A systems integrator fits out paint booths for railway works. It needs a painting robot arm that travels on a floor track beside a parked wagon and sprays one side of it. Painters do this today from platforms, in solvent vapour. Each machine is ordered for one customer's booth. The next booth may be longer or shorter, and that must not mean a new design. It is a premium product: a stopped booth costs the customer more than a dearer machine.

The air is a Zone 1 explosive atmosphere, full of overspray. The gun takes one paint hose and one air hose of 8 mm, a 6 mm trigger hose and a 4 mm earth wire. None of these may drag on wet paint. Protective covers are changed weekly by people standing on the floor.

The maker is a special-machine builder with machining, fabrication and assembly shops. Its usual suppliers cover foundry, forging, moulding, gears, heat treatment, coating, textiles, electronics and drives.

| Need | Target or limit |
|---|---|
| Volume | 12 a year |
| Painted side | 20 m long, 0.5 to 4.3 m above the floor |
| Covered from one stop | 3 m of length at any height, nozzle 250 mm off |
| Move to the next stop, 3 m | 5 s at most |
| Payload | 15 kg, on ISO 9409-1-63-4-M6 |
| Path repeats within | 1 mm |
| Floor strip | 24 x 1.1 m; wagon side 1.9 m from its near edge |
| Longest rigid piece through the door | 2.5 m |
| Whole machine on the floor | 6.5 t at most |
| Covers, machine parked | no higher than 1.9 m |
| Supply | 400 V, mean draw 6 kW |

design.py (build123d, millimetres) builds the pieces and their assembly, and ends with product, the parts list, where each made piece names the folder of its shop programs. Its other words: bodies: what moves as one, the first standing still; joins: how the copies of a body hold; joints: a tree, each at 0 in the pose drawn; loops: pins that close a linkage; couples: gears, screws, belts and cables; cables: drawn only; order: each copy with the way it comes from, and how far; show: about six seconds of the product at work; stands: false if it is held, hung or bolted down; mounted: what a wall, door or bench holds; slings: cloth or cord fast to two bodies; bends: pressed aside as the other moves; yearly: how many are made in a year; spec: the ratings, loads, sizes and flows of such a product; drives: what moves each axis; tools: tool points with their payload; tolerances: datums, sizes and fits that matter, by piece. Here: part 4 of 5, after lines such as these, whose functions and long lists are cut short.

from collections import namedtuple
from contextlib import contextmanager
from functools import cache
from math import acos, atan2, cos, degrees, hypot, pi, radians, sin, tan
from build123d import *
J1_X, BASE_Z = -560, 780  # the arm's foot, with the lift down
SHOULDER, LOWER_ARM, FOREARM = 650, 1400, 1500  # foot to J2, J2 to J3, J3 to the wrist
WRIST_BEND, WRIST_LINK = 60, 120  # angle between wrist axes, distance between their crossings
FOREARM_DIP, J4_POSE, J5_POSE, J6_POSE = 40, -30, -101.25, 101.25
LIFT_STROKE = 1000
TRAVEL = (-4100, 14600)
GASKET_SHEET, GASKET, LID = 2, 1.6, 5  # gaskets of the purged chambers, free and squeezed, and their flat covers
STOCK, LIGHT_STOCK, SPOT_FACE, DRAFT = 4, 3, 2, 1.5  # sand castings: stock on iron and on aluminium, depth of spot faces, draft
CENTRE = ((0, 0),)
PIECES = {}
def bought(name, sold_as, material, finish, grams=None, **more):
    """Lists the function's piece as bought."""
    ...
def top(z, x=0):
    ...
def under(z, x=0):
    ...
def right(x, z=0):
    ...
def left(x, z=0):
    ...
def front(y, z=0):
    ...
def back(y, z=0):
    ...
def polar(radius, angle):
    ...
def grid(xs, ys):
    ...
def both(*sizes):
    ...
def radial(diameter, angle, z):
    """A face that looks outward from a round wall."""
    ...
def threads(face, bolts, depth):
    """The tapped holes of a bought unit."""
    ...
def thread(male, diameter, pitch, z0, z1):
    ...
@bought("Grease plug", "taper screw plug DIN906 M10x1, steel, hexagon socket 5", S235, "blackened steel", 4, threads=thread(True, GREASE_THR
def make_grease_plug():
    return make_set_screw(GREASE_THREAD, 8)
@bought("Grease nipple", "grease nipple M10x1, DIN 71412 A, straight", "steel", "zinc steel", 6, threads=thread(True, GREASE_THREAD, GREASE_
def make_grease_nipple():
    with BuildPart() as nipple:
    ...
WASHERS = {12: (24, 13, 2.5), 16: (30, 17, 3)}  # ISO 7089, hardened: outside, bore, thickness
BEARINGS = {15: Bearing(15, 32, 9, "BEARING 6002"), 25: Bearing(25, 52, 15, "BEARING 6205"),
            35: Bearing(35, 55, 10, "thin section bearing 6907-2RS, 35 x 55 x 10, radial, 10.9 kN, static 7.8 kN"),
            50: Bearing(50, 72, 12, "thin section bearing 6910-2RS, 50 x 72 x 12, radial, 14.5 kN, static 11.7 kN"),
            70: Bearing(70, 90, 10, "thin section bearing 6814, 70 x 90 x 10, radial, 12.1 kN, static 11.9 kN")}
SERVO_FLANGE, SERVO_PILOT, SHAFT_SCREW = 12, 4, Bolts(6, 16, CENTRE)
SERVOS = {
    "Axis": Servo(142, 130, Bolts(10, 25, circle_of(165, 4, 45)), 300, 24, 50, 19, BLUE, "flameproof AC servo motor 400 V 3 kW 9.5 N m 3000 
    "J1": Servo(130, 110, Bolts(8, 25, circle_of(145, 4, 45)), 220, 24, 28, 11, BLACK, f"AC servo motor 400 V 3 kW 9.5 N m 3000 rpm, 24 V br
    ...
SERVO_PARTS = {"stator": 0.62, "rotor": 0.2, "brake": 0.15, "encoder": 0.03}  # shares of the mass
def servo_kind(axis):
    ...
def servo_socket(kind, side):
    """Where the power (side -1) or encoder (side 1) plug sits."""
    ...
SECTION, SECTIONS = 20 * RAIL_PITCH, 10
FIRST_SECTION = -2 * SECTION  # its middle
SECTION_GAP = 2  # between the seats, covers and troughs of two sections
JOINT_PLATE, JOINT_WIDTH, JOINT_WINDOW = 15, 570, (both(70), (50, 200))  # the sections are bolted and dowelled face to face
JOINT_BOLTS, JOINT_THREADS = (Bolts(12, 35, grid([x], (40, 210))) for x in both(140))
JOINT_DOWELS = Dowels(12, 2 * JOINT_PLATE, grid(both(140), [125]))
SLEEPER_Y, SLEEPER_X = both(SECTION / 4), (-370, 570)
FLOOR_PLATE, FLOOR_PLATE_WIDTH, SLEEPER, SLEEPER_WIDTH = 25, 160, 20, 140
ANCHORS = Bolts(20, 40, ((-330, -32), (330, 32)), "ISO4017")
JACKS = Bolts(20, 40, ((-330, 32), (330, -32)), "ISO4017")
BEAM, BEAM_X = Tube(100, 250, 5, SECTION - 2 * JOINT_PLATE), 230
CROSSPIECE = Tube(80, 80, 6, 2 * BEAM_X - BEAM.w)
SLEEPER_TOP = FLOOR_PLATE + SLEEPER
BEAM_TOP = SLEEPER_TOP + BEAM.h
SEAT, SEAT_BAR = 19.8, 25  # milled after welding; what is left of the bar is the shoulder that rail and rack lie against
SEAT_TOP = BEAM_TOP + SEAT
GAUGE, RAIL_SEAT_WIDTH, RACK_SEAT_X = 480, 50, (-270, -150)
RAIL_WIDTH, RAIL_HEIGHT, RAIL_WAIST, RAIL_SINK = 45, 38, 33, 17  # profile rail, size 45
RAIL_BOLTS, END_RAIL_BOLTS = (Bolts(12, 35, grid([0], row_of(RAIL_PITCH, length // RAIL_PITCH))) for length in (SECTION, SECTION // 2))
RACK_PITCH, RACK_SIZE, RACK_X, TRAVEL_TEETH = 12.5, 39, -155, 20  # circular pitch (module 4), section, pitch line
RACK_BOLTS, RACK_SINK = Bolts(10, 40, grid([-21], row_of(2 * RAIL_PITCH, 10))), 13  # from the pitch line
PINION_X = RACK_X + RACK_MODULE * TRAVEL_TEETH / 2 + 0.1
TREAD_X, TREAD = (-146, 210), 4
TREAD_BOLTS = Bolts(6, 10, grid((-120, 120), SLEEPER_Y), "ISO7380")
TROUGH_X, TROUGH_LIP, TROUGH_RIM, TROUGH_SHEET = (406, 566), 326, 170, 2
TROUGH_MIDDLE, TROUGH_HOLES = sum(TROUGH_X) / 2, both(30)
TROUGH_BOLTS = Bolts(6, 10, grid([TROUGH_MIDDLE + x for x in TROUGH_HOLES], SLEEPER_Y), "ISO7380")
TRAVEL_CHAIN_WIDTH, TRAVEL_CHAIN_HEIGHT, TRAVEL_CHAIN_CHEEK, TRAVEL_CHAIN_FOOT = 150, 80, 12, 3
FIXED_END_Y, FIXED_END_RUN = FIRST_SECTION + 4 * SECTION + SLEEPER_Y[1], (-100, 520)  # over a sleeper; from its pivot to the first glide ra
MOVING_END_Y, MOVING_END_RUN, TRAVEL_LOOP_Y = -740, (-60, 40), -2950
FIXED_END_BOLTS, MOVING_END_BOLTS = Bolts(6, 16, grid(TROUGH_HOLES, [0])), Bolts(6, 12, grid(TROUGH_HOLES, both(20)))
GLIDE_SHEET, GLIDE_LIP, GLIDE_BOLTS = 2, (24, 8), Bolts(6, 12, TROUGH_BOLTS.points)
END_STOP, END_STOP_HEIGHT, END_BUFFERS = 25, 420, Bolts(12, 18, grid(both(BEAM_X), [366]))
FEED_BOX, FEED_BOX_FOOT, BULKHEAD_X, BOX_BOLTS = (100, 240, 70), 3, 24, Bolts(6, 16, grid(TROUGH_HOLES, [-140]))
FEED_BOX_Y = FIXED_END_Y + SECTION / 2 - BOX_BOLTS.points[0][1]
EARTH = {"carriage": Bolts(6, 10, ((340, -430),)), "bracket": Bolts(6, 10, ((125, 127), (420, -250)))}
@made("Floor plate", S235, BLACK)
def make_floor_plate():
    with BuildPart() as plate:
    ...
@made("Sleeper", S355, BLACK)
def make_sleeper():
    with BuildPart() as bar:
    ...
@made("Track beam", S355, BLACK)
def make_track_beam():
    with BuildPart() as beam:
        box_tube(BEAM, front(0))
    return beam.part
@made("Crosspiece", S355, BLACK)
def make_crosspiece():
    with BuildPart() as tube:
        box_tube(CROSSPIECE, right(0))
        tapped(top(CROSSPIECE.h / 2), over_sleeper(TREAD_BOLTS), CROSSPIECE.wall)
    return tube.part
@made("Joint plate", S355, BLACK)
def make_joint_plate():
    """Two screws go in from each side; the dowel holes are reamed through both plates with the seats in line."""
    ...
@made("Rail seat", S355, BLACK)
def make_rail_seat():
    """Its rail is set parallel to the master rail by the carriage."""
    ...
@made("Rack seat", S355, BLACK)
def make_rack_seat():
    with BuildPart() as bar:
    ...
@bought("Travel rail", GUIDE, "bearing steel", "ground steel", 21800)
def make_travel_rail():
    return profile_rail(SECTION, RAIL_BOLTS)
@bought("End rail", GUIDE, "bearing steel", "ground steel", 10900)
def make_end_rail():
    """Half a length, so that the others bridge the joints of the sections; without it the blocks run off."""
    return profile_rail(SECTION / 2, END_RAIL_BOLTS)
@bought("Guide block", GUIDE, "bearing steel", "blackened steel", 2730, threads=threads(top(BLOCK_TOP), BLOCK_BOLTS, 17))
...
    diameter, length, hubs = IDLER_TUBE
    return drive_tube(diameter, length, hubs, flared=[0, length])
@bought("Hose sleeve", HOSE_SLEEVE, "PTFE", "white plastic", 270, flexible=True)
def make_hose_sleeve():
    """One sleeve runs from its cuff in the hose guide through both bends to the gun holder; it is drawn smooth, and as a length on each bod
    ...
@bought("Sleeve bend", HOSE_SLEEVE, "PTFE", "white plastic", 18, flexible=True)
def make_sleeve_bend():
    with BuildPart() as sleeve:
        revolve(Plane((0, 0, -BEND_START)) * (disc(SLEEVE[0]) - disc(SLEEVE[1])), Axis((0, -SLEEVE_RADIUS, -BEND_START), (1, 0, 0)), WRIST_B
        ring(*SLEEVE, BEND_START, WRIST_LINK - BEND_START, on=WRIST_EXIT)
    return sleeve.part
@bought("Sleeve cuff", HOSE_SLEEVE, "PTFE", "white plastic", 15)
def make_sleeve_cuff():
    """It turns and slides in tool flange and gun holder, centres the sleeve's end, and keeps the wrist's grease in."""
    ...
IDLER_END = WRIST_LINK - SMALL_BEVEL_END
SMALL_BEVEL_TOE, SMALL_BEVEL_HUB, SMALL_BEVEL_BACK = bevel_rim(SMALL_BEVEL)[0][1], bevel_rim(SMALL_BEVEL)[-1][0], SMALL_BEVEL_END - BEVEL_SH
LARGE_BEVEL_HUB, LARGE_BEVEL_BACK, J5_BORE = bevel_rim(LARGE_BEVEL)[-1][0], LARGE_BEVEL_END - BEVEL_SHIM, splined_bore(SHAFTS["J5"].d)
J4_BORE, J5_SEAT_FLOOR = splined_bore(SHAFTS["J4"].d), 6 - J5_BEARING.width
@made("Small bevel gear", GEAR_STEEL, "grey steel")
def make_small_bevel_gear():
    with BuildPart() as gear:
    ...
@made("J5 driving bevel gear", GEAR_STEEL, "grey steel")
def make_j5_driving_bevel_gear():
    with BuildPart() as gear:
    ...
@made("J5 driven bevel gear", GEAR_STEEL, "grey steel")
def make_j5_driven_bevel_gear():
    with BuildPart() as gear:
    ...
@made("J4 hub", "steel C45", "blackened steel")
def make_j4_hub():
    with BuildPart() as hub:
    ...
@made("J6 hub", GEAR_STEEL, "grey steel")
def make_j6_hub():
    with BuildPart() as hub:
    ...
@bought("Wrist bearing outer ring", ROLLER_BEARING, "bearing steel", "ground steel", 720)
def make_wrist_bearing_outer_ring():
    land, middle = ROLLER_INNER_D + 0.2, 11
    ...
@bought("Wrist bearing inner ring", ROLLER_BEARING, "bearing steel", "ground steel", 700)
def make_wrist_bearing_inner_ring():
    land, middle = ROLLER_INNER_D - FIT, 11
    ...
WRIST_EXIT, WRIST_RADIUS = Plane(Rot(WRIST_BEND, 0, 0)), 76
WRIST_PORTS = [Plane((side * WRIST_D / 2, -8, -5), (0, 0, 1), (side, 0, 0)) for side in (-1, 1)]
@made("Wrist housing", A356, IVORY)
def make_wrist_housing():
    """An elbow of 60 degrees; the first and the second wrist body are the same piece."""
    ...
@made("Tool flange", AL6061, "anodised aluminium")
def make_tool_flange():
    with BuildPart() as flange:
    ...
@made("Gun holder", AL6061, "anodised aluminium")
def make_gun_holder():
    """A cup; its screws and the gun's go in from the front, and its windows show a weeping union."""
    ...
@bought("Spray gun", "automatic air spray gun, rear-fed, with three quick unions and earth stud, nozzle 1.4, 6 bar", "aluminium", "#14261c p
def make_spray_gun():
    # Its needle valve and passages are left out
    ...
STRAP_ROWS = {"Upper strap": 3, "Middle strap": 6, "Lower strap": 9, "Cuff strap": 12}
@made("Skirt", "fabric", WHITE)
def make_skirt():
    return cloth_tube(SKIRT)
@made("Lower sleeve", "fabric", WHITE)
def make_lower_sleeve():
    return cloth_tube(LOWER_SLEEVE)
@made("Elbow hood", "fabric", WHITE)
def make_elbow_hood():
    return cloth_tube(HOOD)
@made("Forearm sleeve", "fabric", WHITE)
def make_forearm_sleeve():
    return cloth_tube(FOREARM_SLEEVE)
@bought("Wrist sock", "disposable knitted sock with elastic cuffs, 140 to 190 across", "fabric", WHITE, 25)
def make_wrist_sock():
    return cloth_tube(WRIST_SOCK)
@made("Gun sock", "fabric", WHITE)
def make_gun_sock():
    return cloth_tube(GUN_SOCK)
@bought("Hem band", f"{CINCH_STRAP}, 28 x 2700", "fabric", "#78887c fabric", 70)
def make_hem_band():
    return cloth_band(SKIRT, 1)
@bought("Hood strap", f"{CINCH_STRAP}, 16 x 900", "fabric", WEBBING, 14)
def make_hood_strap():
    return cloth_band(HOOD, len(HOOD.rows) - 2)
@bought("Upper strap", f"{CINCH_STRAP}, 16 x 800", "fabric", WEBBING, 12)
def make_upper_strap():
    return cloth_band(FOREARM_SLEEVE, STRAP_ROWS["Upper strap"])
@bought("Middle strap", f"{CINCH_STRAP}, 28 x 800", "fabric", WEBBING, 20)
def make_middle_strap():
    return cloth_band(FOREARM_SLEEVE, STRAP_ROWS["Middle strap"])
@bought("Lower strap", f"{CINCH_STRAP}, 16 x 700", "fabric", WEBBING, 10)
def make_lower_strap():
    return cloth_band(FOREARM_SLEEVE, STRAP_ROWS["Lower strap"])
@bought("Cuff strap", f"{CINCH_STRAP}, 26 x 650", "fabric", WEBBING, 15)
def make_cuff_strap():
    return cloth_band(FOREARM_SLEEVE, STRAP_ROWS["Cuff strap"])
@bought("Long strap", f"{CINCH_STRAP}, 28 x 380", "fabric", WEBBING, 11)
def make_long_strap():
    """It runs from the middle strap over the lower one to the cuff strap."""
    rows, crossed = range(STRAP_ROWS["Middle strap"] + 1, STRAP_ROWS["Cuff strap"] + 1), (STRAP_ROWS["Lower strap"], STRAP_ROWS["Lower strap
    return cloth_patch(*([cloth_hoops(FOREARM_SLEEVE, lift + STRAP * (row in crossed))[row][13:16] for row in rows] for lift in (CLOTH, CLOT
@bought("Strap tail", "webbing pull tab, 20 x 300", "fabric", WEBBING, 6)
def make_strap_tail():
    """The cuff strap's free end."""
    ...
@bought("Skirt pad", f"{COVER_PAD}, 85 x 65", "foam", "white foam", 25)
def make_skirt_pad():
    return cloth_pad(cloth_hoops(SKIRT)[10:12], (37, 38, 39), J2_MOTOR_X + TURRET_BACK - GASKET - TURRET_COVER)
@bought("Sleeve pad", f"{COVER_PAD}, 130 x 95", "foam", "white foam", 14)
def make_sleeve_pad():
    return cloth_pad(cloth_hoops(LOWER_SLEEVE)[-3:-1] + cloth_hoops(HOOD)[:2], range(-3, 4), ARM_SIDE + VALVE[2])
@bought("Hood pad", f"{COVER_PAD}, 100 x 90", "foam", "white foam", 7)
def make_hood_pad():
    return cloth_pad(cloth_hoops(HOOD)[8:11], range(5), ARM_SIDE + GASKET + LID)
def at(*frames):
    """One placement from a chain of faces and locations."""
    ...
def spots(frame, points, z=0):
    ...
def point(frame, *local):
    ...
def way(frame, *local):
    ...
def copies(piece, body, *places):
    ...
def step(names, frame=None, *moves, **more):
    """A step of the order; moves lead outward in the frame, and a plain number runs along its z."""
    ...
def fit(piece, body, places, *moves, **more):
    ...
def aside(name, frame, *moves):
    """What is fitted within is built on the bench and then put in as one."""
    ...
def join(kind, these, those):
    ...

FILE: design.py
def screw_name(bolts):
    kind = {"ISO4762": "Cap screw", "ISO7380": "Button screw", "ISO4017": "Hexagon bolt", "ISO4026": "Set screw"}[bolts.standard]
    name = f"{kind} M{bolts.size}x{bolts.length}" + (", thread lock" if bolts.length < 2.8 * bolts.size else "")  # short screws stretch too little to stay tight
    PIECES[name] = {"bought": f"{bolts.standard} M{bolts.size}x{bolts.length}"}
    return name


def screw(bolts, body, *faces, out=10):
    """Screws whose heads bear on each of the faces."""
    return fit(screw_name(bolts), body, [spot for face in faces for spot in spots(face, bolts.points)], bolts.length + out)


def screw_on_washers(bolts, body, face, out=10):
    """Hardened washers let aluminium bear the screws' full preload."""
    name = f"Washer M{bolts.size}"
    PIECES[name] = {"bought": f"ISO7089 M{bolts.size}"}
    fit(name, body, spots(face, bolts.points), bolts.length + out)
    screw(bolts, body, at(face, top(WASHERS[bolts.size][2])), out=out)


def screw_round_shaft(bolts, body, face, out, apart, *then):
    """Screws that are brought in from both sides of a shaft."""
    for side in (-1, 1):
        fit(screw_name(bolts), body, spots(face, [spot for spot in bolts.points if side * spot[1] > 0]), out, (0, side * apart, 0), *then)


def pin(dowels, body, face, *moves):
    name = f"Dowel pin {dowels.size}x{dowels.length}"
    PIECES[name] = {"bought": f"ISO2338 {dowels.size}x{dowels.length}"}
    return fit(name, body, spots(face, dowels.points, -dowels.length), *(moves or [dowels.length + 10]))


def spring_pin(pins, body, face, *moves):
    name = f"Spring pin {pins.size}x{pins.length}"
    bought(name, f"slotted spring pin ISO 8752 {pins.size} x {pins.length}, heavy duty", "spring steel", "blackened steel")
    return fit(name, body, spots(face, pins.points, -pins.length), *(moves or [pins.length + 10]))


def pin_pair(dowels, body, face, out=10):
    """A round pin, and a diamond pin that is free along the line to it."""
    first, second = map(Vector, dowels.points)
    name = f"Diamond pin {dowels.size}x{dowels.length}"
    bought(name, f"diamond dowel pin {dowels.size} x {dowels.length}, hardened and ground, head s6, lands g6", "hardened steel", "ground steel")
    place = at(face, Plane(second, second - first), top(-dowels.length))
    return pin(dowels._replace(points=dowels.points[:1]), body, face, dowels.length + out) + fit(name, body, place, dowels.length + out)


def bearing(size, inner_body, outer_body, place, *moves):
    names = []
    for side, body in (("inner", inner_body), ("outer", outer_body)):
        inside, outside, width, sold_as = BEARINGS[size]
        grams = round((outside ** 2 - inside ** 2) * width / 460) if "thin" in sold_as else None
        bought(f"Bearing {size} {side} ring", sold_as, "bearing steel", "ground steel", grams)
        names += copies(f"Bearing {size} {side} ring", body, place)
    return step(names, place, *moves)


def servo(kind, body, rotor_body, place, *moves):
    motor, names = SERVOS[kind], []
    for part, share in SERVO_PARTS.items():
        more = {"threads": threads(top(motor.reach), SHAFT_SCREW, 16)} if part == "rotor" else {}
        bought(f"{kind} motor {part}", motor.sold_as, "steel", "ground steel" if more else motor.finish, round(1000 * motor.kg * share), **more)
        names += copies(f"{kind} motor {part}", rotor_body if more else body, place)
    return step(names, place, *moves)


def servo_screws(kind, body, place):
    screw(SERVOS[kind].bolts, body, at(place, under(-SERVO_FLANGE)))


def geared_servo(kind, body, place, *moves):
    with aside(f"{kind} motor", place, *moves):
        servo(kind, body, f"{kind} rotor", place)
        fit(f"{kind} input gear", f"{kind} rotor", place, 40)
        screw(SHAFT_SCREW, f"{kind} rotor", at(place, top(SERVOS[kind].reach + PINION_WEB)))
    servo_screws(kind, body, place)


def cover(piece, gasket, bolts, thickness, body, face):
    fit(gasket, body, face, 120)
    names = fit(piece, body, at(face, top(GASKET)), 120)
    screw(bolts, body, at(face, top(GASKET + thickness)))
    return names


def grease_fittings(body, frame, ports, pieces=("Grease nipple", "Grease plug")):
    for piece, port in zip(pieces, ports):
        fit(piece, body, at(frame, port), 20)

def fit_track():
    # The floor plates are cast into the booth's floor; here they lie on it, with the jacks at their lowest
    middles = [Pos(0, FIRST_SECTION + k * SECTION) for k in range(SECTIONS)]

    def each(z, *points):
        return [spot for middle in middles for spot in spots(middle, points or CENTRE, z)]

    def butted(piece, places, across):
        """Every second length first, then those between."""
        names = copies(piece, "track", *places)
        for turn in (0, 1):
            step([name for k, name in enumerate(names) if k // across % 2 == turn], Plane.XY, 100)

    ends = (front(-SECTION / 2, SLEEPER_TOP), back(SECTION / 2, SLEEPER_TOP))
    end_faces = {0: at(middles[0], back(-SECTION / 2, SLEEPER_TOP)), SECTIONS - 1: at(middles[-1], front(SECTION / 2, SLEEPER_TOP))}
    fit("Floor plate", "track", each(0, *grid([0], SLEEPER_Y)))
    for k, middle in enumerate(middles):
        with aside(f"section {k + 1}", middle, 500):
            sleepers = fit("Sleeper", "track", spots(middle, grid([0], SLEEPER_Y), FLOOR_PLATE))
            beams = fit("Track beam", "track", spots(middle, grid(both(BEAM_X), [0]), SLEEPER_TOP + BEAM.h / 2), 100)
            join("weld", beams, sleepers + fit("Crosspiece", "track", spots(middle, grid([0], SLEEPER_Y), BEAM_TOP - CROSSPIECE.h / 2), 150))
            join("weld", fit("Rack seat", "track", at(middle, top(BEAM_TOP)), 100), beams[:1])
            join("weld", fit("Rail seat", "track", at(middle, top(BEAM_TOP, GAUGE / 2)), 100), beams[1:])
            plates = [name for end in ends for name in fit("Joint plate", "track", at(middle, end, top(-JOINT_PLATE)), 100)]
            join("weld", plates, beams)
            if k in end_faces:
                join("weld", fit("End stop", "track", at(end_faces[k], top(-END_STOP)), -100), [plates[k > 0]])
    joints = [at(middle, ends[1]) for middle in middles[:-1]]
    screw(JOINT_THREADS, "track", *(at(joint, top(JOINT_PLATE)) for joint in joints))
    screw(JOINT_THREADS, "track", *(at(joint, back_face(-JOINT_PLATE)) for joint in joints))
    for k, joint in enumerate(joints, 1):
        join("press", pin(JOINT_DOWELS, "track", at(joint, top(JOINT_PLATE)), 60, (0, 300, 0)), [f"Joint plate-{2 * k}"])
    screw(JACKS, "track", *each(FLOOR_PLATE + JACKS.length, *grid([0], SLEEPER_Y)))
    screw(ANCHORS, "track", *each(SLEEPER_TOP, *grid([0], SLEEPER_Y)))
    butted("Travel rail", each(SEAT_TOP, *grid(both(GAUGE / 2), [SECTION / 2]))[:-2], 2)
    holes = [spot for face in each(SEAT_TOP + RAIL_HEIGHT - RAIL_SINK, *grid(both(GAUGE / 2), [0])) for spot in spots(face, RAIL_BOLTS.points)]
    holes.sort(key=lambda spot: spot.position.Y)
    in_end_rails = len(RAIL_BOLTS.points)
    fit(screw_name(RAIL_BOLTS), "track", holes[in_end_rails:-in_end_rails], 60)
    butted("Rack", each(SEAT_TOP, (RACK_X, 0)), 1)
    screw(RACK_BOLTS, "track", *each(SEAT_TOP + RACK_SIZE - RACK_SINK, (RACK_X, 0)))
    treads = each(BEAM_TOP)
    for end, side, tread in zip(TRAVEL, (-1, 1), (treads[0], treads[-1])):
        with aside(f"tread cover at {end}", tread, 200):
            flag = at(Pos(0, TRAVEL_SWITCH[1] + end + side * (FLAG[0] / 2 + 5)), right(TRAVEL_SWITCH[0] - FLAG[2] / 2, BEAM_TOP + TREAD))
            join("weld", fit("Tread cover", "track", tread), fit("Switch flag", "track", flag, (0, 100, 0)))
    fit("Tread cover", "track", treads[1:-1], 150)
    screw(TREAD_BOLTS, "track", *each(BEAM_TOP + TREAD))
    fit("Guide block", "carriage", spots(top(SEAT_TOP), TRAVEL_BLOCKS), (0, FIRST_SECTION - SECTION / 4, 0), 200)
    fit("End rail", "track", [spot for k, y in zip(end_faces, both(SECTION / 4)) for spot in spots(middles[k], grid(both(GAUGE / 2), [y]), SEAT_TOP)], 200)
    fit(screw_name(RAIL_BOLTS), "track", holes[:in_end_rails] + holes[-in_end_rails:], 60)
    fit("Cable trough", "track", each(SLEEPER_TOP), 300)
    fit("Glide rail", "track", each(SLEEPER_TOP + TROUGH_SHEET, (TROUGH_MIDDLE, 0))[SECTIONS // 2:], 300)
    fit("Connector box", "track", FEED, 300)
    screw(BOX_BOLTS, "track", at(FEED, top(FEED_BOX_FOOT)), out=80)
    floor = [spot for face in each(SLEEPER_TOP + TROUGH_SHEET) for spot in spots(face, TROUGH_BOLTS.points)]
    fit(screw_name(TROUGH_BOLTS), "track", [spot for spot in floor if spot.position.Y < FIXED_END_Y - 1], 20)
    stud, *others = [at(spot, top(GLIDE_SHEET)) for spot in floor if spot.position.Y > FEED_BOX_Y]
    fit(screw_name(GLIDE_BOLTS), "track", others, 100)
    fit("Earth stud", "track", at(stud, Rot(0, 0, -90)), 100)
    for face in end_faces.values():
        fit("Travel buffer", "track", spots(face, END_BUFFERS.points, -SECTION_GAP), 40)


def fit_carriage():
    with aside("deck", Plane.XY, 200):
        deck = fit("Deck", "carriage", top(DECK_Z))
        join("weld", fit("Cable comb", "carriage", right(COMB_X, DECK_TOP), (0, 100, 0)), deck)
        join("weld", fit("Chain post", "carriage", Pos(CHAIN_START[0] - (CHAIN_HEIGHT + CHAIN_POST.w) / 2, CHAIN_Y, DECK_TOP), 100), deck)
        for piece, face in (("Pinion end guard", front(GUARD_REACH + GUARD, DECK_Z)), ("Pinion end guard", front(-GUARD_REACH, DECK_Z)),
                            ("Pinion side guard", right(GUARD_X[0], DECK_Z)), ("Pinion back guard", right(GUARD_X[1] - GUARD, DECK_Z))):
            join("weld", fit(piece, "carriage", at(Pos(0, PINION_Y), face), (0, -100, 0)), deck)
        for face in (front(-DECK_LENGTH / 2, SLEEPER_TOP), back(DECK_LENGTH / 2, SLEEPER_TOP)):
            join("weld", fit("Buffer striker", "carriage", spots(face, END_BUFFERS.points), 100), deck)
    screw(DECK_BOLTS, "carriage", top(DECK_TOP - DECK_SINK))
    fit("Limit switch", "carriage", Pos(*TRAVEL_SWITCH, DECK_TOP), 60)
    join("glue", fit("Comb grommet", "carriage", at(right(COMB_X + COMB, DECK_TOP), Pos(CHAIN_Y, COMB_Z)), 20), ["Cable comb-1"])
    fit("Tow plate", "carriage", top(DECK_TOP, TROUGH_MIDDLE), 150)
    screw(TOW_BOLTS, "carriage", top(DECK_TOP + TOW_PLATE, TROUGH_MIDDLE))
    step(copies("Travel chain fixed end", "track", FIXED_END) + copies("Travel chain moving end", "carriage", MOVING_END), Plane.XY, 300)
    screw(FIXED_END_BOLTS, "track", at(FIXED_END, top(TRAVEL_CHAIN_FOOT)), out=80)
    screw(MOVING_END_BOLTS, "carriage", at(MOVING_END, top(TRAVEL_CHAIN_FOOT)), out=80)
    fit("Earth stud", "carriage", spots(top(DECK_TOP), EARTH["carriage"].points), 40)
    with aside("travel gearbox", TRAVEL_DRIVE, 200):
        step(copies("Travel gearbox", "carriage", TRAVEL_DRIVE) + copies("Travel gearbox shaft", "travel pinion", TRAVEL_DRIVE)
             + copies("Travel gearbox sun", "travel rotor", TRAVEL_MOTOR))
        fit("Travel pinion", "travel pinion", at(TRAVEL_DRIVE, top(-TRAVEL_SHAFT_REACH)), -60)
        screw(PINION_SCREW, "travel pinion", at(TRAVEL_DRIVE, under(-TRAVEL_SHAFT_REACH)))
    screw(TRAVEL_BOX_BOLTS, "carriage", at(TRAVEL_DRIVE, top(TRAVEL_BOX_FLANGE)))
    servo("Axis", "carriage", "travel rotor", TRAVEL_MOTOR, -80)
    servo_screws("Axis", "carriage", TRAVEL_MOTOR)


def fit_column():
    rails, axis = left(LIFT_RAIL_X, LIFT_RAIL_Z), Pos(SCREW_X, 0)
    pair, out = grid(both(LIFT_GAUGE / 2), [0]), (-400, 0, 0)
    with aside("column", Plane.XY, 600):
        foot = fit("Column foot", "carriage", top(DECK_TOP))
        shell = fit("Column shell", "carriage", top(COLUMN_Z, COLUMN_X[1]), 100)
        ribs = fit("Column rib", "carriage", [at(Pos(COLUMN_X[1], 0), front(y + RIB / 2, COLUMN_Z)) for y in both(RIB_Y)], (100, 100, 0))
        seats = fit("Lift rail seat", "carriage", [at(spot, Rot(0, 0, turn)) for spot, turn in zip(spots(rails, pair, -SEAT), (180, 0))], 100)
        bars = fit("Head bar", "carriage", spots(top(HEAD_Z - SHIM - HEAD_BAR[2]), HEAD_BARS), 100)
        join("weld", shell, foot + ribs + seats + bars)
        join("weld", foot, ribs + seats)
        fit("Head shim", "carriage", spots(top(HEAD_Z - SHIM), HEAD_BARS), 50)
        with aside("column head", Plane.XY, 150):
            join("weld", fit("Column head", "carriage", top(HEAD_Z)), fit("Sensor stalk", "carriage", STALK_FACE, (0, 100, 0)))
            fit("Large buffer", "carriage", spots(under(HEAD_Z), TOP_BUFFERS.points), 40)
        screw(HEAD_BOLTS, "carriage", top(HEAD_Z + HEAD))
        fit("Lift rail", "carriage", spots(rails, pair), 100)
        screw(LIFT_RAIL_BOLTS, "carriage", *spots(rails, pair, RAIL_HEIGHT - RAIL_SINK))
        for bar, face in zip(seats, (back_face(BRUSH / 2), top(BRUSH / 2))):
            join("glue", step(copies("Slot brush", "carriage", at(rails, face)), rails, 60), [bar])
        fit("Guide block", "bracket", spots(left(LIFT_RAIL_X, SLIDER_Z), LIFT_BLOCKS), (0, -SLIDER_HEIGHT - 100, 0))
        with aside("ball screw", axis, -120, out):
            step(copies("Ball screw", "lift screw", top(THRUST_Z, SCREW_X)) + copies("Ball nut", "bracket", top(NUT_ARM_Z, SCREW_X))
                 + copies("Safety nut", "bracket", top(NUT_ARM_Z - NUT_LENGTH, SCREW_X)))
            fit("Nut arm", "bracket", top(NUT_ARM_Z, SCREW_X), SCREW_THREAD + 50)
            screw(NUT_BOLTS, "bracket", under(NUT_ARM_Z - NUT_FLANGE, SCREW_X))
            step(copies("Thrust bearing inner ring", "lift screw", top(THRUST_Z, SCREW_X)) + copies("Thrust bearing outer ring", "carriage", top(THRUST_Z, SCREW_X)), axis, 160)
            fit("Lock nut", "lift screw", top(THRUST_Z + THRUST_WIDTH, SCREW_X), 120)
        screw_round_shaft(THRUST_BOLTS, "carriage", under(THRUST_Z, SCREW_X), 80, 30, out)
        join("press", bearing(25, "lift screw", "carriage", top(STEADY_Z + STEADY - BEARINGS[25].width, SCREW_X), -30, out)[:1], ["Ball screw-1"])
        fit("Screw steady", "carriage", top(STEADY_Z, SCREW_X), -30, out)
        fit("Steady shim", "carriage", right(SCREW_X + STEADY_X[1], STEADY_Z), (0, -60, 0), -400)
        screw(STEADY_BOLTS, "carriage", right(COLUMN_X[1], STEADY_Z))
        for dowel, bar in zip(pin(HEAD_DOWELS, "carriage", top(HEAD_Z + HEAD)), bars):
            join("press", [dowel], [bar])
        fit("Limit switch", "carriage", spots(right(COLUMN_X[1], NUT_ARM_Z), LIFT_SWITCHES.points), 60)
        fit("Column cover", "carriage", rails, 150)
        screw(COVER_BOLTS, "carriage", at(rails, top(COLUMN_COVER)), out=80)
    join("press", pin(FOOT_DOWELS, "carriage", top(COLUMN_Z)), ["Deck-1"])
    screw(FOOT_BOLTS, "carriage", top(COLUMN_Z))
    fit("Small buffer", "carriage", spots(top(DECK_TOP), LOW_BUFFERS.points), 30)
    drive = top(HEAD_Z + HEAD, SCREW_X)
    step(copies("Lift gearbox", "carriage", drive) + copies("Lift gearbox wheel", "lift screw", drive) + copies("Lift gearbox pinion", "lift rotor", LIFT_MOTOR), drive, 120)
    screw(LIFT_BOX_BOLTS, "carriage", at(drive, top(LIFT_BOX_FLANGE)))
    servo("Axis", "carriage", "lift rotor", LIFT_MOTOR, -80)
    servo_screws("Axis", "carriage", LIFT_MOTOR)
    fit("Datum sensor", "carriage", at(STALK_FACE, Pos(*SENSOR_AT, STALK_PLATE)), 50)
    screw(SENSOR_BOLTS, "carriage", at(STALK_FACE, Pos(*SENSOR_AT), under(0)))
    prop = Pos(PROP_AT[0], (COLUMN_WIDTH + PROP.h) / 2, COLUMN_Z + PROP_AT[1])
    fit("Lift prop", "carriage", prop, (0, 100, 0))
    screw(PROP_BOLTS, "carriage", at(prop, back(PROP.wall - PROP.h / 2)), out=80)


def fit_bracket():
    slider = left(SLIDER_X, SLIDER_Z)
    with aside("bracket", slider, 400):
        plate = fit("Slider plate", "bracket", slider)
        front_cheek, rear_cheek = (at(Pos(SLIDER_X, 0), front(y + CHEEK / 2, SLIDER_Z)) for y in CHEEK_Y)
        with aside("front cheek", slider, 100):
            join("weld", fit("Bracket cheek", "bracket", front_cheek),
                 fit("Chain arm", "bracket", at(CHAIN_MOVING_END, Pos((CHAIN_HEIGHT + CHAIN_ARM.w) / 2, 0, -CHAIN_ARM_DROP)), (0, -100, 0)))
        fit("Bracket cheek", "bracket", rear_cheek, (-100, 0, 0))
        screw(CHEEK_BACK_BOLTS, "bracket", right(SLIDER_X, SLIDER_Z))
        for pair in (CHEEK_BACK_DOWELS.points[:2], CHEEK_BACK_DOWELS.points[2:]):
            join("press", pin_pair(CHEEK_BACK_DOWELS._replace(points=pair), "bracket", right(SLIDER_X, SLIDER_Z)), plate)
        fit("Shelf", "bracket", top(BASE_Z - SHELF, J1_X), 400)
        screw(CHEEK_TOP_BOLTS, "bracket", top(BASE_Z - SHELF_SINK, J1_X))
        fit("Grease nipple", "bracket", at(slider, Pos(*NUT_NIPPLE, SLIDER)), 20)
    screw(SLIDER_BOLTS, "bracket", at(slider, top(SLIDER)))
    screw(NUT_ARM_BOLTS, "bracket", left(SLIDER_X - SLIDER, NUT_ARM_Z))


def chain_body(k):
    """The body of link k; the chain bends at every third pivot."""
    return "carriage" if k < 0 else "bracket" if k >= len(CHAIN_ANGLES) else f"chain {min(k, len(CHAIN_ANGLES) - 2) // 3 + 1}"


def chain_frame(k):
    x, z = polar(1, CHAIN_ANGLES[k])
    return Plane(chain_pivot(k), (x, 0, z), (0, -1, 0))


def fit_chain():
    """The chain comes riveted and is laid in as one; it is listed link by link."""
    fixed = at(Pos(chain_pivot(0)), Rot(0, 0, 180))
    names = copies("Chain fixed end", "carriage", fixed) + copies("Chain moving end", "bracket", CHAIN_MOVING_END)
    for k in range(len(CHAIN_ANGLES) + 1):
        names += copies("Chain pivot", chain_body(k - 1), *(at(Pos(chain_pivot(k)), face) for face in (front(-CHAIN_WIDTH / 2), back(CHAIN_WIDTH / 2))))
    links = [name for k in range(len(CHAIN_ANGLES)) for name in copies("Chain link", chain_body(k), chain_frame(k))]
    step(names + links[::2], in_place="opened")
    step(links[1::2], in_place="opened")
    for body, end in (("carriage", fixed), ("bracket", CHAIN_MOVING_END)):
        screw(CHAIN_END_BOLTS, body, at(end, left(CHAIN_HEIGHT / 2 - 3)), out=80)

def main_reducer(axis, carrier_body, place, housing):
    join("press", fit("Tube seal", "turret", at(place, under(MAIN_FLOOR)), -80), [housing])
    seal = "O-ring {}x{}".format(*MAIN_O_RING)
    PIECES[seal] = {"bought": "ORING {}x{}".format(*MAIN_O_RING)}
    with aside(f"{axis} reducer", place, 120):
        step(copies("Main reducer case", "turret", place) + copies("Main reducer carrier", carrier_body, place) + copies("Main reducer centre gear", f"{axis} centre gear", place))
        fit(seal, "turret", at(place, top(O_RING_Z)), -60)
    screw(MAIN_CASE_BOLTS, "turret", at(place, top(MAIN_FLANGE[1])), out=100)


def stop_post(body, place, casting):
    post = fit("Stop post", body, place, 100)
    join("press", post, casting)
    join("press", fit("Post buffer", body, place, 100), post)


def fit_base_and_turret():
    # Flange sealant closes base to shelf, table to turret, the motors' faces and the threads that reach into a chamber; it is not listed
    fit("Earth stud", "bracket", spots(FOOT_FRAME, EARTH["bracket"].points), 40)
    with aside("base and turret", FOOT_FRAME, 400):
        table = fit("Turret table", "turret", TABLE_FRAME)
        main_reducer("J1", "bracket", TABLE_FRAME, "Turret table-1")
        geared_servo("J1", "turret", MOTORS["J1"], -80)
        fit("Turret housing", "turret", TURRET_FRAME, (0, 250, 0))
        join("press", pin_pair(TABLE_DOWELS, "turret", at(TABLE_FRAME, top(TABLE_PLATE))), table)
        screw(TABLE_BOLTS, "turret", at(TABLE_FRAME, top(TABLE_PLATE - SPOT_FACE)))
        stop_post("turret", at(TABLE_FRAME, Pos(*TABLE_POST, MAIN_FLANGE[0])), table)
        for frame in (TABLE_FRAME, TURRET_FRAME):
            grease_fittings("turret", frame, MAIN_PORTS)
        with aside("base", FOOT_FRAME, -100):
            stop_post("bracket", at(FOOT_FRAME, Pos(*BASE_POST, BASE_HEIGHT)), fit("Base", "bracket", FOOT_FRAME))
        screw(MAIN_OUTPUT_BOLTS, "bracket", at(FOOT_FRAME, under(BASE_SEAT - OUTPUT_GRIP)))
    join("press", pin_pair(BASE_DOWELS, "bracket", at(FOOT_FRAME, top(BASE_DOWELS.length / 2)), 40), ["Base-1"])
    screw(BASE_BOLTS, "bracket", at(FOOT_FRAME, top(BASE_FOOT_HEIGHT - SPOT_FACE)))
    cover("Gland plate", "Port gasket", PORT_BOLTS, PORT_LID_THICK, "bracket", FRONT_PORT)
    for size, spot in GLANDS.values():
        bought(f"Gland M{size}", f"brass cable gland M{size} x 1.5, IP68", "brass", "nickel", round(size ** 2 / 9), threads=thread(True, size, GLAND_PITCH, 0, -8))
        fit(f"Gland M{size}", "bracket", at(FRONT_PORT, Pos(*spot, GASKET + PORT_LID_THICK)), 40)
    fit("Port gasket", "bracket", REAR_PORT, 100)
    with aside("board lid", REAR_PORT, 100):
        fit("Board lid", "bracket", at(REAR_PORT, top(GASKET)))
        fit("Standoff", "bracket", spots(BOARD_FRAME, BOARD_BOLTS.points, -STANDOFF), 20)
        fit("Brake board", "bracket", BOARD_FRAME, 60)
        screw(BOARD_BOLTS, "bracket", at(BOARD_FRAME, top(BOARD_THICK)))
    screw(PORT_BOLTS, "bracket", at(REAR_PORT, top(GASKET + PORT_LID_THICK)))
    fit("Hatch gasket", "bracket", at(FOOT_FRAME, under(-SHELF)), 150)
    with aside("hatch", HATCH_FRAME, -150):
        fit("Hatch", "bracket", HATCH_FRAME)
        fit("Terminal strip", "bracket", STRIP_FRAME, 100)
        screw(STRIP_BOLTS, "bracket", at(STRIP_FRAME, top(6)))
    screw(HATCH_BOLTS, "bracket", at(HATCH_FRAME, under(0)))
    main_reducer("J2", "lower arm", TURRET_FRAME, "Turret housing-1")
    geared_servo("J2", "turret", MOTORS["J2"], -240)
    face = at(TURRET_FRAME, back_face(TURRET_BACK - GASKET))
    fit("Turret gasket", "turret", at(face, top(-GASKET)), 120)
    with aside("turret cover", face, 120):
        plate = fit("Turret cover", "turret", face)
        can = fit("Motor can", "turret", at(face, top(TURRET_COVER, -MOTOR_OFFSET)), 50)
        join("weld", can, plate + fit("Motor can end", "turret", at(face, top(TURRET_COVER + CAN_LENGTH, -MOTOR_OFFSET)), 50))
    screw(TURRET_COVER_BOLTS, "turret", at(face, top(TURRET_COVER)))


def fit_lower_arm():
    fit("Lower arm", "lower arm", ARM_FRAME, 100)
    screw_on_washers(MAIN_OUTPUT_BOLTS, "lower arm", at(ARM_FRAME, top(OUTPUT_PILOT + OUTPUT_GRIP)), out=ARM_THICK)
    output = at(ELBOW_FRAME, right(ELBOW_SIDE - OUTPUT_PILOT - J3_OUTPUT))
    with aside("J3 drive", HEAD_FRAME, 200):
        step(copies("J3 reducer case", "lower arm", HEAD_FRAME) + copies("J3 reducer carrier", "forearm", output) + copies("J3 reducer crown wheel", "J3 centre gear", HEAD_FRAME))
        geared_servo("J3", "lower arm", MOTORS["J3"], -100)
    screw(J3_CASE_BOLTS, "lower arm", at(HEAD_FRAME, top(J3_FLANGE[1])))
    cover("Hub cover", "Hub gasket", HUB_COVER_BOLTS, LID, "lower arm", at(ARM_FRAME, top(ARM_THICK)))
    cover("Head cover", "Head gasket", HEAD_COVER_BOLTS, LID, "lower arm", at(HEAD_FRAME, top(ARM_THICK)))
    fit("Paint valve block", "lower arm", VALVE_FRAME, 80)
    screw(VALVE_BOLTS, "lower arm", at(VALVE_FRAME, top(10)))
    for body, place in CLIPS[:-1]:
        fit("Hose clip", body, place, 20)
    fit("Elbow housing", "forearm", ELBOW_FRAME, (-100, 0, 0))
    screw_on_washers(J3_OUTPUT_BOLTS, "forearm", at(ELBOW_FRAME, left(ELBOW_SIDE - OUTPUT_PILOT - OUTPUT_GRIP)))


def along_forearm(z):
    """A place on the forearm's axis that turns with J4."""
    return at(ELBOW_FRAME, Pos(0, 0, z), Rot(0, 0, J4_POSE))


def wrist_bearing(outer_body, inner_body, face, turn):
    step(copies("Wrist bearing outer ring", outer_body, face) + copies("Wrist bearing inner ring", inner_body, at(face, Rot(0, 0, turn))), face, 100)
    screw(OUTER_BOLTS, outer_body, at(face, top(ROLLER_OUTER_WIDTH - OUTER_SINK)))


def spur_gear(axis, body):
    fit(f"{axis} spur gear", body, along_forearm(SHAFTS[axis].wheel), -120)


def shim_ring(inside, outside, body, place, move):
    name = f"Shim ring {inside}"
    bought(name, f"shim ring DIN 988 {inside} x {outside} x {BEVEL_SHIM}", "steel", "bright steel")
    fit(name, body, place, move)


def small_bevel_shim(body, crossing, move):
    shim_ring(SMALL_TUBE, 45, body, at(crossing, top(SMALL_BEVEL_BACK)), move)


def fit_wrist_motors():
    """Each pinion stands on the press's table to take its bearing; the outer rings then slide into the gear case."""
    with aside("wrist motors", ELBOW_FRAME, -150):
        plate = fit("Motor plate", "forearm", at(ELBOW_FRAME, top(ELBOW_FRONT)))
        join("press", fit("Hub seal", "forearm", at(ELBOW_FRAME, under(CASE_Z)), -40), plate)
        for axis in SHAFTS:
            face = at(ELBOW_FRAME, motor_axis(axis, ELBOW_FRONT))
            shaft = at(face, Rot(0, 0, 180 / PINION_TEETH))
            with aside(f"{axis} drive", face, -150):
                step(copies("Wrist gearbox", "forearm", face) + copies("Wrist gearbox shaft", f"{axis} pinion", shaft) + copies("Wrist gearbox sun", f"{axis} rotor", MOTORS[axis]))
                with aside(f"{axis} pinion and bearing", shaft, 50):
                    hub = fit(f"{axis} pinion", f"{axis} pinion", shaft)
                    join("press", bearing(15, f"{axis} pinion", "forearm", at(face, top(MOTOR_PLATE + CASE_DEPTH)), 20)[:1], hub)
                join("press", spring_pin(PINION_PIN, f"{axis} pinion", at(shaft, right(PINION_SHANK / 2, PINION_PIN_Z))), hub)
                servo(servo_kind(axis), "forearm", f"{axis} rotor", MOTORS[axis], -50)
                servo_screws(servo_kind(axis), "forearm", MOTORS[axis])
            screw(WRIST_BOX_BOLTS, "forearm", at(face, top(MOTOR_PLATE)))
        join("glue", fit("Hose guide", "forearm", at(ELBOW_FRAME, top(GUIDE_END)), -GUIDE_LENGTH), plate)
    join("press", pin_pair(CASE_DOWELS, "forearm", at(ELBOW_FRAME, top(CASE_Z + CASE_FLANGE))), ["Gear case-1"])
    screw(PLATE_BOLTS, "forearm", at(ELBOW_FRAME, under(ELBOW_FRONT)))


def fit_forearm():
    """The splines at the wrist are set with retaining compound; those of the spur gears slide."""
    case, crossing = at(ELBOW_FRAME, top(CASE_Z)), at(WRIST_1, Rot(0, 180, 0))
    fit("Gear case", "forearm", case)
    bearing(CASE_BEARING.bore, "wrist 1", "forearm", at(case, top(CASE_DEPTH)), -120)
    join("press", fit("Shaft seal", "forearm", at(case, top(CASE_LENGTH - ROOT_SEAT - SEAL_WIDTH)), 40), ["Gear case-1"])
    with aside("forearm tube", case, 100):
        tube = fit("Forearm tube", "forearm", at(ELBOW_FRAME, top(FOREARM_TUBE[0])))
        sockets = fit("Forearm root flange", "forearm", at(case, top(CASE_LENGTH)), -80) + fit("Forearm nose", "forearm", at(ELBOW_FRAME, top(NOSE_Z)), 80)
        join("glue", tube, sockets)
        for socket, z in zip(sockets, TUBE_PINS_Z):
            for angle in (0, 180):
                join("press", spring_pin(SOCKET_PIN, "forearm", at(ELBOW_FRAME, radial(SOCKET_D, angle, FOREARM_TUBE[0] + z))), [socket])
    screw(ROOT_BOLTS, "forearm", at(case, top(CASE_LENGTH + ROOT_FLANGE)))
    with aside("J4 shaft", case, FOREARM):
        join("glue", fit("J4 drive tube", "wrist 1", along_forearm(SHAFTS["J4"].start)), fit("J4 hub", "wrist 1", along_forearm(NOSE_Z), 50))
        bearing(J5_BEARING.bore, "J5 tube", "wrist 1", along_forearm(NOSE_Z + J5_SEAT_FLOOR), 30)
    spur_gear("J4", "wrist 1")
    bearing(J5_BEARING.bore, "J5 tube", "wrist 1", along_forearm(SHAFTS["J4"].wheel), -100)
    wrist_bearing("forearm", "wrist 1", at(ELBOW_FRAME, top(NOSE_Z)), J4_POSE)
    with aside("J5 shaft", case, FOREARM):
        join("glue", fit("J5 drive tube", "J5 tube", along_forearm(SHAFTS["J5"].start)), fit("J5 driving bevel gear", "J5 tube", crossing, -60))
        shim_ring(SHAFTS["J5"].d, 62, "J5 tube", at(crossing, top(LARGE_BEVEL_BACK)), FOREARM)
        bearing(SMALL_TUBE, "J6 tube", "J5 tube", at(crossing, top(SMALL_BEVEL_END)), -50)
    spur_gear("J5", "J5 gear")
    bearing(SMALL_TUBE, "J6 gear", "J5 gear", along_forearm(SHAFTS["J5"].wheel), -100)
    with aside("J6 shaft", case, FOREARM):
        join("glue", fit("J6 drive tube", "J6 tube", along_forearm(SHAFTS["J6"].start)), fit("Small bevel gear", "J6 tube", crossing, -40))
        small_bevel_shim("J6 tube", crossing, FOREARM)
    spur_gear("J6", "J6 gear")
    for angle in (0, 180):
        screw(STACK_SCREW, "J6 gear", at(along_forearm(SHAFTS["J6"].wheel), radial(SMALL_TUBE + 2 * (STACK_SCREW.length - SPLINE_DEPTH), angle, STACK_SCREW_Z)))
    fit("Wrist housing", "wrist 1", WRIST_1, 100)
    screw(INNER_BOLTS, "wrist 1", at(WRIST_1, top(INNER_GRIP - WRIST_IN)))
    idler = at(EXIT_1, Rot(0, 0, 180 / SMALL_BEVEL.teeth))
    with aside("idler", EXIT_1, 120):
        fit("J5 driven bevel gear", "wrist 2", at(EXIT_1, Rot(0, 0, J5_POSE)))
        bearing(SMALL_TUBE, "idler", "wrist 2", at(idler, top(SMALL_BEVEL_END)), -50)
        bearing(SMALL_TUBE, "idler", "wrist 2", at(idler, top(IDLER_END - J6_BEARING.width)), 50)
        with aside("idler tube", idler, -120):
            tube = fit("Idler tube", "idler", at(idler, top(SMALL_BEVEL_STOP)))
            fit("Small bevel gear", "idler gear", idler, -40)
            small_bevel_shim("idler", idler, WRIST_LINK)
        far_end = at(idler, top(WRIST_LINK), Rot(0, 180, 0))
        small_bevel_shim("idler", far_end, -40)
        join("glue", tube, fit("Small bevel gear", "idler", far_end, -40))
    wrist_bearing("wrist 1", "wrist 2", at(EXIT_1, top(WRIST_OUT)), J5_POSE)
    fit("Wrist housing", "wrist 2", WRIST_2, 100)
    screw(INNER_BOLTS, "wrist 2", at(WRIST_2, top(INNER_GRIP - WRIST_IN)))
    fit("J6 hub", "tool", at(EXIT_2, Rot(0, 0, J6_POSE)), 100)
    wrist_bearing("wrist 2", "tool", at(EXIT_2, top(WRIST_OUT)), J6_POSE)
    fit("Tool flange", "tool", FLANGE_FRAME, 50)
    screw(INNER_BOLTS, "tool", at(FLANGE_FRAME, top(INNER_GRIP)))
    fit_wrist_motors()
    grease_fittings("forearm", case, CASE_PORTS)
    for body, frame in (("wrist 1", WRIST_1), ("wrist 2", WRIST_2)):
        grease_fittings(body, frame, WRIST_PORTS, ["Grease plug"] * 2)


def fit_upper_arm():
    with aside("forearm", ELBOW_FRAME, 320):
        fit_forearm()
    flange = at(ELBOW_FRAME, top(CASE_Z + CASE_FLANGE))
    screw_round_shaft(CASE_BOLTS, "forearm", flange, 200, 30, (-500, 0, 0))
    window = at(ELBOW_FRAME, left(ELBOW_WINDOW_X))
    cover("Elbow cover", "Elbow gasket", ELBOW_COVER_BOLTS, LID, "forearm", window)
    fit("Rear gasket", "forearm", at(ELBOW_FRAME, under(ELBOW_BACK)), 100)
    with aside("rear cover", REAR_FACE, 100):
        plate = fit("Rear cover", "forearm", at(REAR_FACE, top(-REAR_COVER)))
        join("press", fit("Guide seal", "forearm", at(REAR_FACE, top(-REAR_COVER)), 30), plate)
        for piece, (spot, _) in PURGE_UNITS.items():
            fit(piece, "forearm", at(REAR_FACE, Pos(*spot)), 30)
        fit("Hose clip", *CLIPS[-1], 20)
    screw(REAR_COVER_BOLTS, "forearm", REAR_FACE)
    holder = at(FLANGE_FRAME, top(TOOL_FLANGE))
    join("press", pin(TOOL_DOWEL, "tool", at(holder, top(HOLDER_FLANGE))), ["Tool flange-1"])
    fit("Gun holder", "tool", holder, 40)
    screw(TOOL_BOLTS, "tool", at(holder, top(HOLDER_FLANGE)), out=HOLDER)
    join("press", fit("Hose sleeve", "forearm", ELBOW_FRAME, in_place="threaded"), ["Hose guide-1"])
    for body, frame in (("wrist 1", WRIST_1), ("wrist 2", WRIST_2)):
        fit("Sleeve bend", body, frame, in_place="threaded")
    fit("Sleeve cuff", "wrist 2", EXIT_2, HOLDER + TOOL_FLANGE)
    fit("Spray gun", "tool", GUN_FRAME, 40)
    screw(GUN_BOLTS, "tool", at(GUN_FRAME, top(GUN_FLANGE)), out=GUN_LENGTH)


def fit_cloth():
    """The cover is pulled on."""
    def strap(piece, body, frame, cloth):
        names = fit(piece, body, frame, in_place="tied")
        join("tie", names, cloth)
        return names

    for piece, body, side, seat_name in (("Skirt pad", "turret", -1, "Turret cover-1"), ("Sleeve pad", "lower arm", 1, "Paint valve block-1"), ("Hood pad", "lower arm", 1, "Head cover-1")):
        join("glue", fit(piece, body, FOOT_FRAME, (side * 100, 0, 0)), [seat_name])
    skirt = fit("Skirt", "turret", FOOT_FRAME, in_place="opened")
    join("glue", skirt, ["Skirt pad-1"])
    join("sew", skirt, fit("Lower sleeve", "turret", FOOT_FRAME, in_place="opened"))
    strap("Hem band", "turret", FOOT_FRAME, skirt)
    sleeve = fit("Forearm sleeve", "forearm", ELBOW_FRAME, in_place="opened")
    join("clamp", sleeve, ["Wrist bearing outer ring-1"])
    for piece in STRAP_ROWS:
        strap(piece, "forearm", ELBOW_FRAME, sleeve)
    join("sew", fit("Long strap", "forearm", ELBOW_FRAME, in_place="tied"), sleeve)
    join("sew", fit("Strap tail", "forearm", ELBOW_FRAME, in_place="tied"), ["Cuff strap-1"])
    hood = fit("Elbow hood", "forearm", FOOT_FRAME, in_place="opened")
    join("sew", hood, sleeve)
    strap("Hood strap", "forearm", FOOT_FRAME, hood)
    for body, frame, seat_name in (("wrist 1", WRIST_1, "Wrist housing-1"), ("wrist 2", WRIST_2, "Wrist housing-2")):
        join("clamp", fit("Wrist sock", body, frame, in_place="opened"), [seat_name])
    join("clamp", fit("Gun sock", "tool", FLANGE_FRAME, in_place="opened"), ["Tool flange-1"])


FEED = Pos(TROUGH_MIDDLE, FEED_BOX_Y, SLEEPER_TOP + TROUGH_SHEET + GLIDE_SHEET)
FIXED_END, MOVING_END = Pos(TROUGH_MIDDLE, FIXED_END_Y, SLEEPER_TOP + TROUGH_SHEET), Pos(TROUGH_MIDDLE, MOVING_END_Y, DECK_TOP + TOW_PLATE)
TRAVEL_DRIVE = Pos(PINION_X, PINION_Y, DECK_TOP)
TRAVEL_MOTOR = at(TRAVEL_DRIVE, under(TRAVEL_BOX), Rot(0, 0, 180))
LIFT_MOTOR = Plane((SCREW_X + LIFT_BOX_REACH, 0, HEAD_Z + HEAD + LIFT_BOX_AXIS), (0, 0, 1), (-1, 0, 0))
STALK_FACE = at(Pos(HEAD_X[0] + 2, 0), front(STALK_Y, HEAD_Z + HEAD))
CHAIN_MOVING_END = Pos(chain_pivot(len(CHAIN_ANGLES)))
FOOT_FRAME = Pos(J1_X, 0, BASE_Z)
FRONT_PORT, REAR_PORT = at(FOOT_FRAME, front(-PORT_Y, PORT_Z)), at(FOOT_FRAME, back(PORT_Y, PORT_Z))
BOARD_FRAME = at(REAR_PORT, under(GASKET - STANDOFF))
HATCH_FRAME = at(FOOT_FRAME, top(-SHELF - GASKET - HATCH))
STRIP_FRAME = at(HATCH_FRAME, top(HATCH, STRIP_X))
TABLE_FRAME = at(FOOT_FRAME, back_face(TABLE_Z))
TURRET_FRAME = at(FOOT_FRAME, right(J2_MOTOR_X, SHOULDER))
ARM_FRAME = at(TURRET_FRAME, top(MAIN_OUTPUT - OUTPUT_PILOT), Rot(0, 0, 90))
HEAD_FRAME, VALVE_FRAME = at(ARM_FRAME, top(0, LOWER_ARM)), at(ARM_FRAME, top(ARM_THICK, VALVE_X))
ELBOW_FRAME = at(Pos(HEAD_FRAME.position), Pos(J3_OUTPUT + OUTPUT_PILOT - ELBOW_SIDE, 0), Rot(90 + FOREARM_DIP, 0, 0))
WRIST_1 = along_forearm(FOREARM)
EXIT_1 = at(WRIST_1, WRIST_EXIT)
WRIST_2 = at(EXIT_1, top(WRIST_LINK), Rot(0, 0, J5_POSE))
EXIT_2 = at(WRIST_2, WRIST_EXIT)
FLANGE_FRAME = at(EXIT_2, top(WRIST_OUT + ROLLER_WIDTH), Rot(0, 0, J6_POSE))
GUN_FRAME = at(FLANGE_FRAME, top(TOOL_FLANGE + HOLDER))
MOTORS = {"J1": at(TABLE_FRAME, top(0, MOTOR_OFFSET), Rot(0, 0, 90)), "J2": at(TURRET_FRAME, top(0, MOTOR_OFFSET), Rot(0, 0, 90)), "J3": at(HEAD_FRAME, flipped(left(*J3_MOTOR))),
          **{axis: at(ELBOW_FRAME, motor_axis(axis, ELBOW_FRONT - WRIST_BOX), Rot(0, 0, turn)) for axis, turn in zip(SHAFTS, (90, 90, -90))}}
REAR_FACE = at(ELBOW_FRAME, under(ELBOW_BACK - GASKET - REAR_COVER))
CLIPS = [("bracket", at(FOOT_FRAME, Pos(*SHELF_CLIP), Rot(0, 0, 90))), ("turret", at(TURRET_FRAME, Pos(*HUMP_CLIP, HUMP_FRONT))),
         *(("lower arm", spot) for spot in spots(ARM_FRAME, OUTER_CLIPS, ARM_THICK)), ("lower arm", at(ARM_FRAME, Pos(*INNER_CLIP), under(0))),
         ("forearm", at(REAR_FACE, Pos(*REAR_CLIP), Rot(0, 0, 180)))]

for stage in (fit_track, fit_carriage, fit_column, fit_bracket, fit_chain, fit_base_and_turret, fit_lower_arm, fit_upper_arm, fit_cloth):
    stage()


# ---------------------------------------------------------------- joints, gearing and drives
JOINTS, COUPLES, LOOPS = [], [], []


def hinge(name, on, frame, moves=None, **more):
    JOINTS.append({"name": name, "type": "hinge", "on": on, "moves": moves or name, "at": point(frame), "axis": way(frame, 0, 0, 1), **more})


def geared(name, on, frame, drive, ratio, follower, driver, **more):
    hinge(name, on, frame)
    COUPLES.append({"follows": name, "drive": drive, "ratio": ratio, "between": [follower, driver], **more})


def splined(gear, on, tube, frame):
    """A gear splined to its tube; it is a hinge and a loop here so that the turns of two wrist axes add up."""
    hinge(gear, on, frame)
    LOOPS.append({"between": [gear, tube], "at": point(frame, (SHAFTS["J5" if tube == "J5 tube" else "J6"].d - SPLINE_HEIGHT) / 2, 0, 0), "axis": way(frame, 0, 0, 1)})


JOINTS += [{"name": "travel", "type": "slide", "on": "track", "moves": "carriage", "at": [0, 0, SEAT_TOP], "axis": [0, 1, 0], "range": list(TRAVEL)},
           {"name": "lift", "type": "slide", "on": "carriage", "moves": "bracket", "at": [LIFT_RAIL_X, 0, BASE_Z], "axis": [0, 0, 1], "range": [0, LIFT_STROKE]}]
# Each axis has its whole range; the controller's zones keep the arm off column, chain and floor, and limit the hoses' twist
hinge("J1", "bracket", at(FOOT_FRAME, top(TABLE_Z - MAIN_FLANGE[1])), "turret", range=[-160, 160])
hinge("J2", "turret", at(TURRET_FRAME, top(MAIN_FLANGE[1])), "lower arm", range=[-135, 135])
hinge("J3", "lower arm", at(HEAD_FRAME, under(J3_FLANGE[0])), "forearm", range=[FOREARM_DIP - 75, FOREARM_DIP + 250])
hinge("J4", "forearm", along_forearm(NOSE_Z), "wrist 1", range=[-540 - J4_POSE, 540 - J4_POSE])
hinge("J5", "wrist 1", at(EXIT_1, top(WRIST_OUT)), "wrist 2", range=[-540 - J5_POSE, 540 - J5_POSE])
hinge("J6", "wrist 2", at(EXIT_2, top(WRIST_OUT)), "tool", range=[-540 - J6_POSE, 540 - J6_POSE])

geared("travel pinion", "carriage", TRAVEL_DRIVE, "travel", 360 / (TRAVEL_TEETH * RACK_PITCH), "Travel pinion-1", f"Rack-{1 - FIRST_SECTION // SECTION}")
geared("travel rotor", "carriage", at(TRAVEL_DRIVE, top(TRAVEL_BOX)), "travel pinion", TRAVEL_RATIO, "Travel gearbox sun-1", "Travel gearbox shaft-1", unit=True)
geared("lift screw", "carriage", top(THRUST_Z, SCREW_X), "lift", -360 / SCREW_LEAD, "Ball screw-1", "Ball nut-1", unit=True)
geared("lift rotor", "carriage", LIFT_MOTOR, "lift screw", LIFT_RATIO, "Lift gearbox pinion-1", "Lift gearbox wheel-1", unit=True)
for number, (name, frame) in enumerate((("J1", TABLE_FRAME), ("J2", TURRET_FRAME)), 1):
    centre_gear = f"Main reducer centre gear-{number}"
    geared(f"{name} centre gear", "turret", at(frame, top(MAIN_GEAR[1])), name, CENTRE_RATIO, centre_gear, f"Main reducer carrier-{number}", unit=True)
    geared(f"{name} rotor", "turret", MOTORS[name], f"{name} centre gear", -MAIN_RATIO / CENTRE_RATIO, f"{name} input gear-1", centre_gear, unit=True)
geared("J3 centre gear", "lower arm", at(HEAD_FRAME, under(J3_WHEEL[0])), "J3", J3_CENTRE_RATIO, "J3 reducer crown wheel-1", "J3 reducer carrier-1", unit=True)
geared("J3 rotor", "lower arm", MOTORS["J3"], "J3 centre gear", J3_RATIO / J3_CENTRE_RATIO, "J3 input gear-1", "J3 reducer crown wheel-1", unit=True)
geared("J5 tube", "wrist 1", along_forearm(NOSE_Z), "J5", 1, "J5 driving bevel gear-1", "J5 driven bevel gear-1")
splined("J5 gear", "forearm", "J5 tube", along_forearm(SHAFTS["J5"].wheel + SPUR_WIDTH + HUB_LENGTH / 2))
geared("idler", "wrist 2", at(EXIT_1, top(WRIST_LINK / 2)), "J6", 1, "Small bevel gear-3", "J6 hub-1")
splined("idler gear", "wrist 1", "idler", at(EXIT_1, top((SMALL_BEVEL_STOP + SMALL_BEVEL_END) / 2), Rot(0, 0, 180 / SMALL_BEVEL.teeth)))
geared("J6 tube", "wrist 1", along_forearm(NOSE_Z), "idler gear", 1, "Small bevel gear-1", "Small bevel gear-2")
splined("J6 gear", "forearm", "J6 tube", along_forearm(SHAFTS["J6"].wheel + STACK_SCREW_Z / 2))
for number, name in enumerate(SHAFTS, 1):
    geared(f"{name} pinion", "forearm", at(MOTORS[name], top(WRIST_BOX)), "J4" if name == "J4" else f"{name} gear", -WHEEL_TEETH / PINION_TEETH, f"{name} pinion-1", f"{name} spur gear-1")
    geared(f"{name} rotor", "forearm", MOTORS[name], f"{name} pinion", WRIST_BOX_RATIO, f"Wrist gearbox sun-{number}", f"Wrist gearbox shaft-{number}", unit=True)
for link in range(len(CHAIN_ANGLES)):
    if chain_body(link) != chain_body(link - 1):
        hinge(chain_body(link), chain_body(link - 1), chain_frame(link), range=[-25, 25], limp=True)
LOOPS.append({"between": [chain_body(len(CHAIN_ANGLES) - 1), "bracket"], "at": point(CHAIN_MOVING_END), "axis": [0, -1, 0]})


def drive(joint, kind, number, rated, peak, speed, **more):
    return {"joint": joint, "by": [f"{kind} motor {part}-{number}" for part in ("stator", "rotor")], "rated": rated, "peak": peak, "speed": speed, "brake": True, **more}


# Peaks are the drivers' current limits. J6's motor turns with J5 as well as with J4
DRIVES = [drive("travel", "Axis", 1, 2270, 6800, 1000), drive("lift", "Axis", 2, 25000, 60000, 100), drive("J1", "J1", 1, 1140, 3400, 120),
          drive("J2", "J2", 1, 3100, 7800, 120), drive("J3", "J3", 1, 950, 2700, 120), drive("J4", "Wrist", 1, 86, 220, 360),
          drive("J5", "Wrist", 2, 80, 160, 420, **{"with": "J4"}), drive("J6", "J6", 1, 40, 80, 530, **{"with": "J4"})]


# ---------------------------------------------------------------- cables and hoses, but for the chains
CABLES = []
X, Y, Z = Vector(1, 0, 0), Vector(0, 1, 0), Vector(0, 0, 1)

ENCODER, EARTH_WIRE, BOARD_LEAD, GREASE_LINE, CHAIN_EDGE = (6, "green rubber"), (4, "green-yellow plastic"), (9, "grey rubber"), (6, "clear"), (TRAVEL_CHAIN_CHEEK, "black plastic")
CARRIAGE_LINES = {"travel power": Lead(12, SHEATH, (-43, -16)), "lift power": Lead(12, SHEATH, (-29, -16)), "travel encoder": Lead(8, SHEATH, (-44, 14)),
                  "lift encoder": Lead(8, SHEATH, (-34, 14)), "travel switch": Lead(5, EX_I, (-10, 14)), "low switch": Lead(5, EX_I, (-3, 14)),
                  "high switch": Lead(5, EX_I, (4, 14)), "datum": Lead(5, SHEATH, (11, 14))}


def stops(body, frame, *places):
    """Points of a way, each with its direction, in a frame."""
    return [(body, Vector(point(frame, *spot)), Vector(way(frame, *heading)).normalized()) for spot, heading in places]


def beside(route, radius, angle):
    """The way of one strand of a bundle."""
    across, strand = Plane((0, 0, 0), z_dir=route[0][2]).from_local_coords(polar(radius, angle)), []
    for (_, _, before), (body, spot, heading) in zip(route[:1] + route, route):
        across -= (before + heading) * (across.dot(heading) / (1 + before.dot(heading)))
        strand.append((body, spot + across, heading))
    return strand


def cable(kind, route):
    CABLES.append({"d": kind[0], "finish": kind[1], "through": [[body, [round(c, 2) for c in spot], [round(c, 4) for c in heading]] for body, spot, heading in route]})


def plug(kind, side, body, motor):
    """The end of a motor's cable; the wrist motors have angled plugs."""
    x, y, z = servo_socket(kind, side)
    return stops(body, motor, ((x + 6, y, z + 0.09 * SERVOS[kind].frame), -Z) if kind in ("Wrist", "J6") else ((x, y, z), X))


def in_travel_chain(across, up, start):
    """A way from a place in the trough, round the travel chain's bend, to its moving end."""
    low, high = (end.position.Z + TRAVEL_CHAIN_HEIGHT / 2 + side * up for end, side in ((FIXED_END, 1), (MOVING_END, -1)))
    lane = Pos(TROUGH_MIDDLE + across, 0)
    return (stops("track", lane, ((0, start, low), -Y), ((0, TRAVEL_LOOP_Y, low), -Y), ((0, TRAVEL_LOOP_Y - (high - low) / 2, (high + low) / 2), Z), ((0, TRAVEL_LOOP_Y, high), Y))
            + stops("carriage", lane, ((0, MOVING_END_Y + MOVING_END_RUN[0], high), Y)))


def to_carriage(line):
    route = in_travel_chain(*line.travel, FEED_BOX_Y - FEED_BOX[1] / 2)
    return route + [("carriage", route[-1][1] + Y * (MOVING_END_RUN[1] - MOVING_END_RUN[0] + 10), Y)]
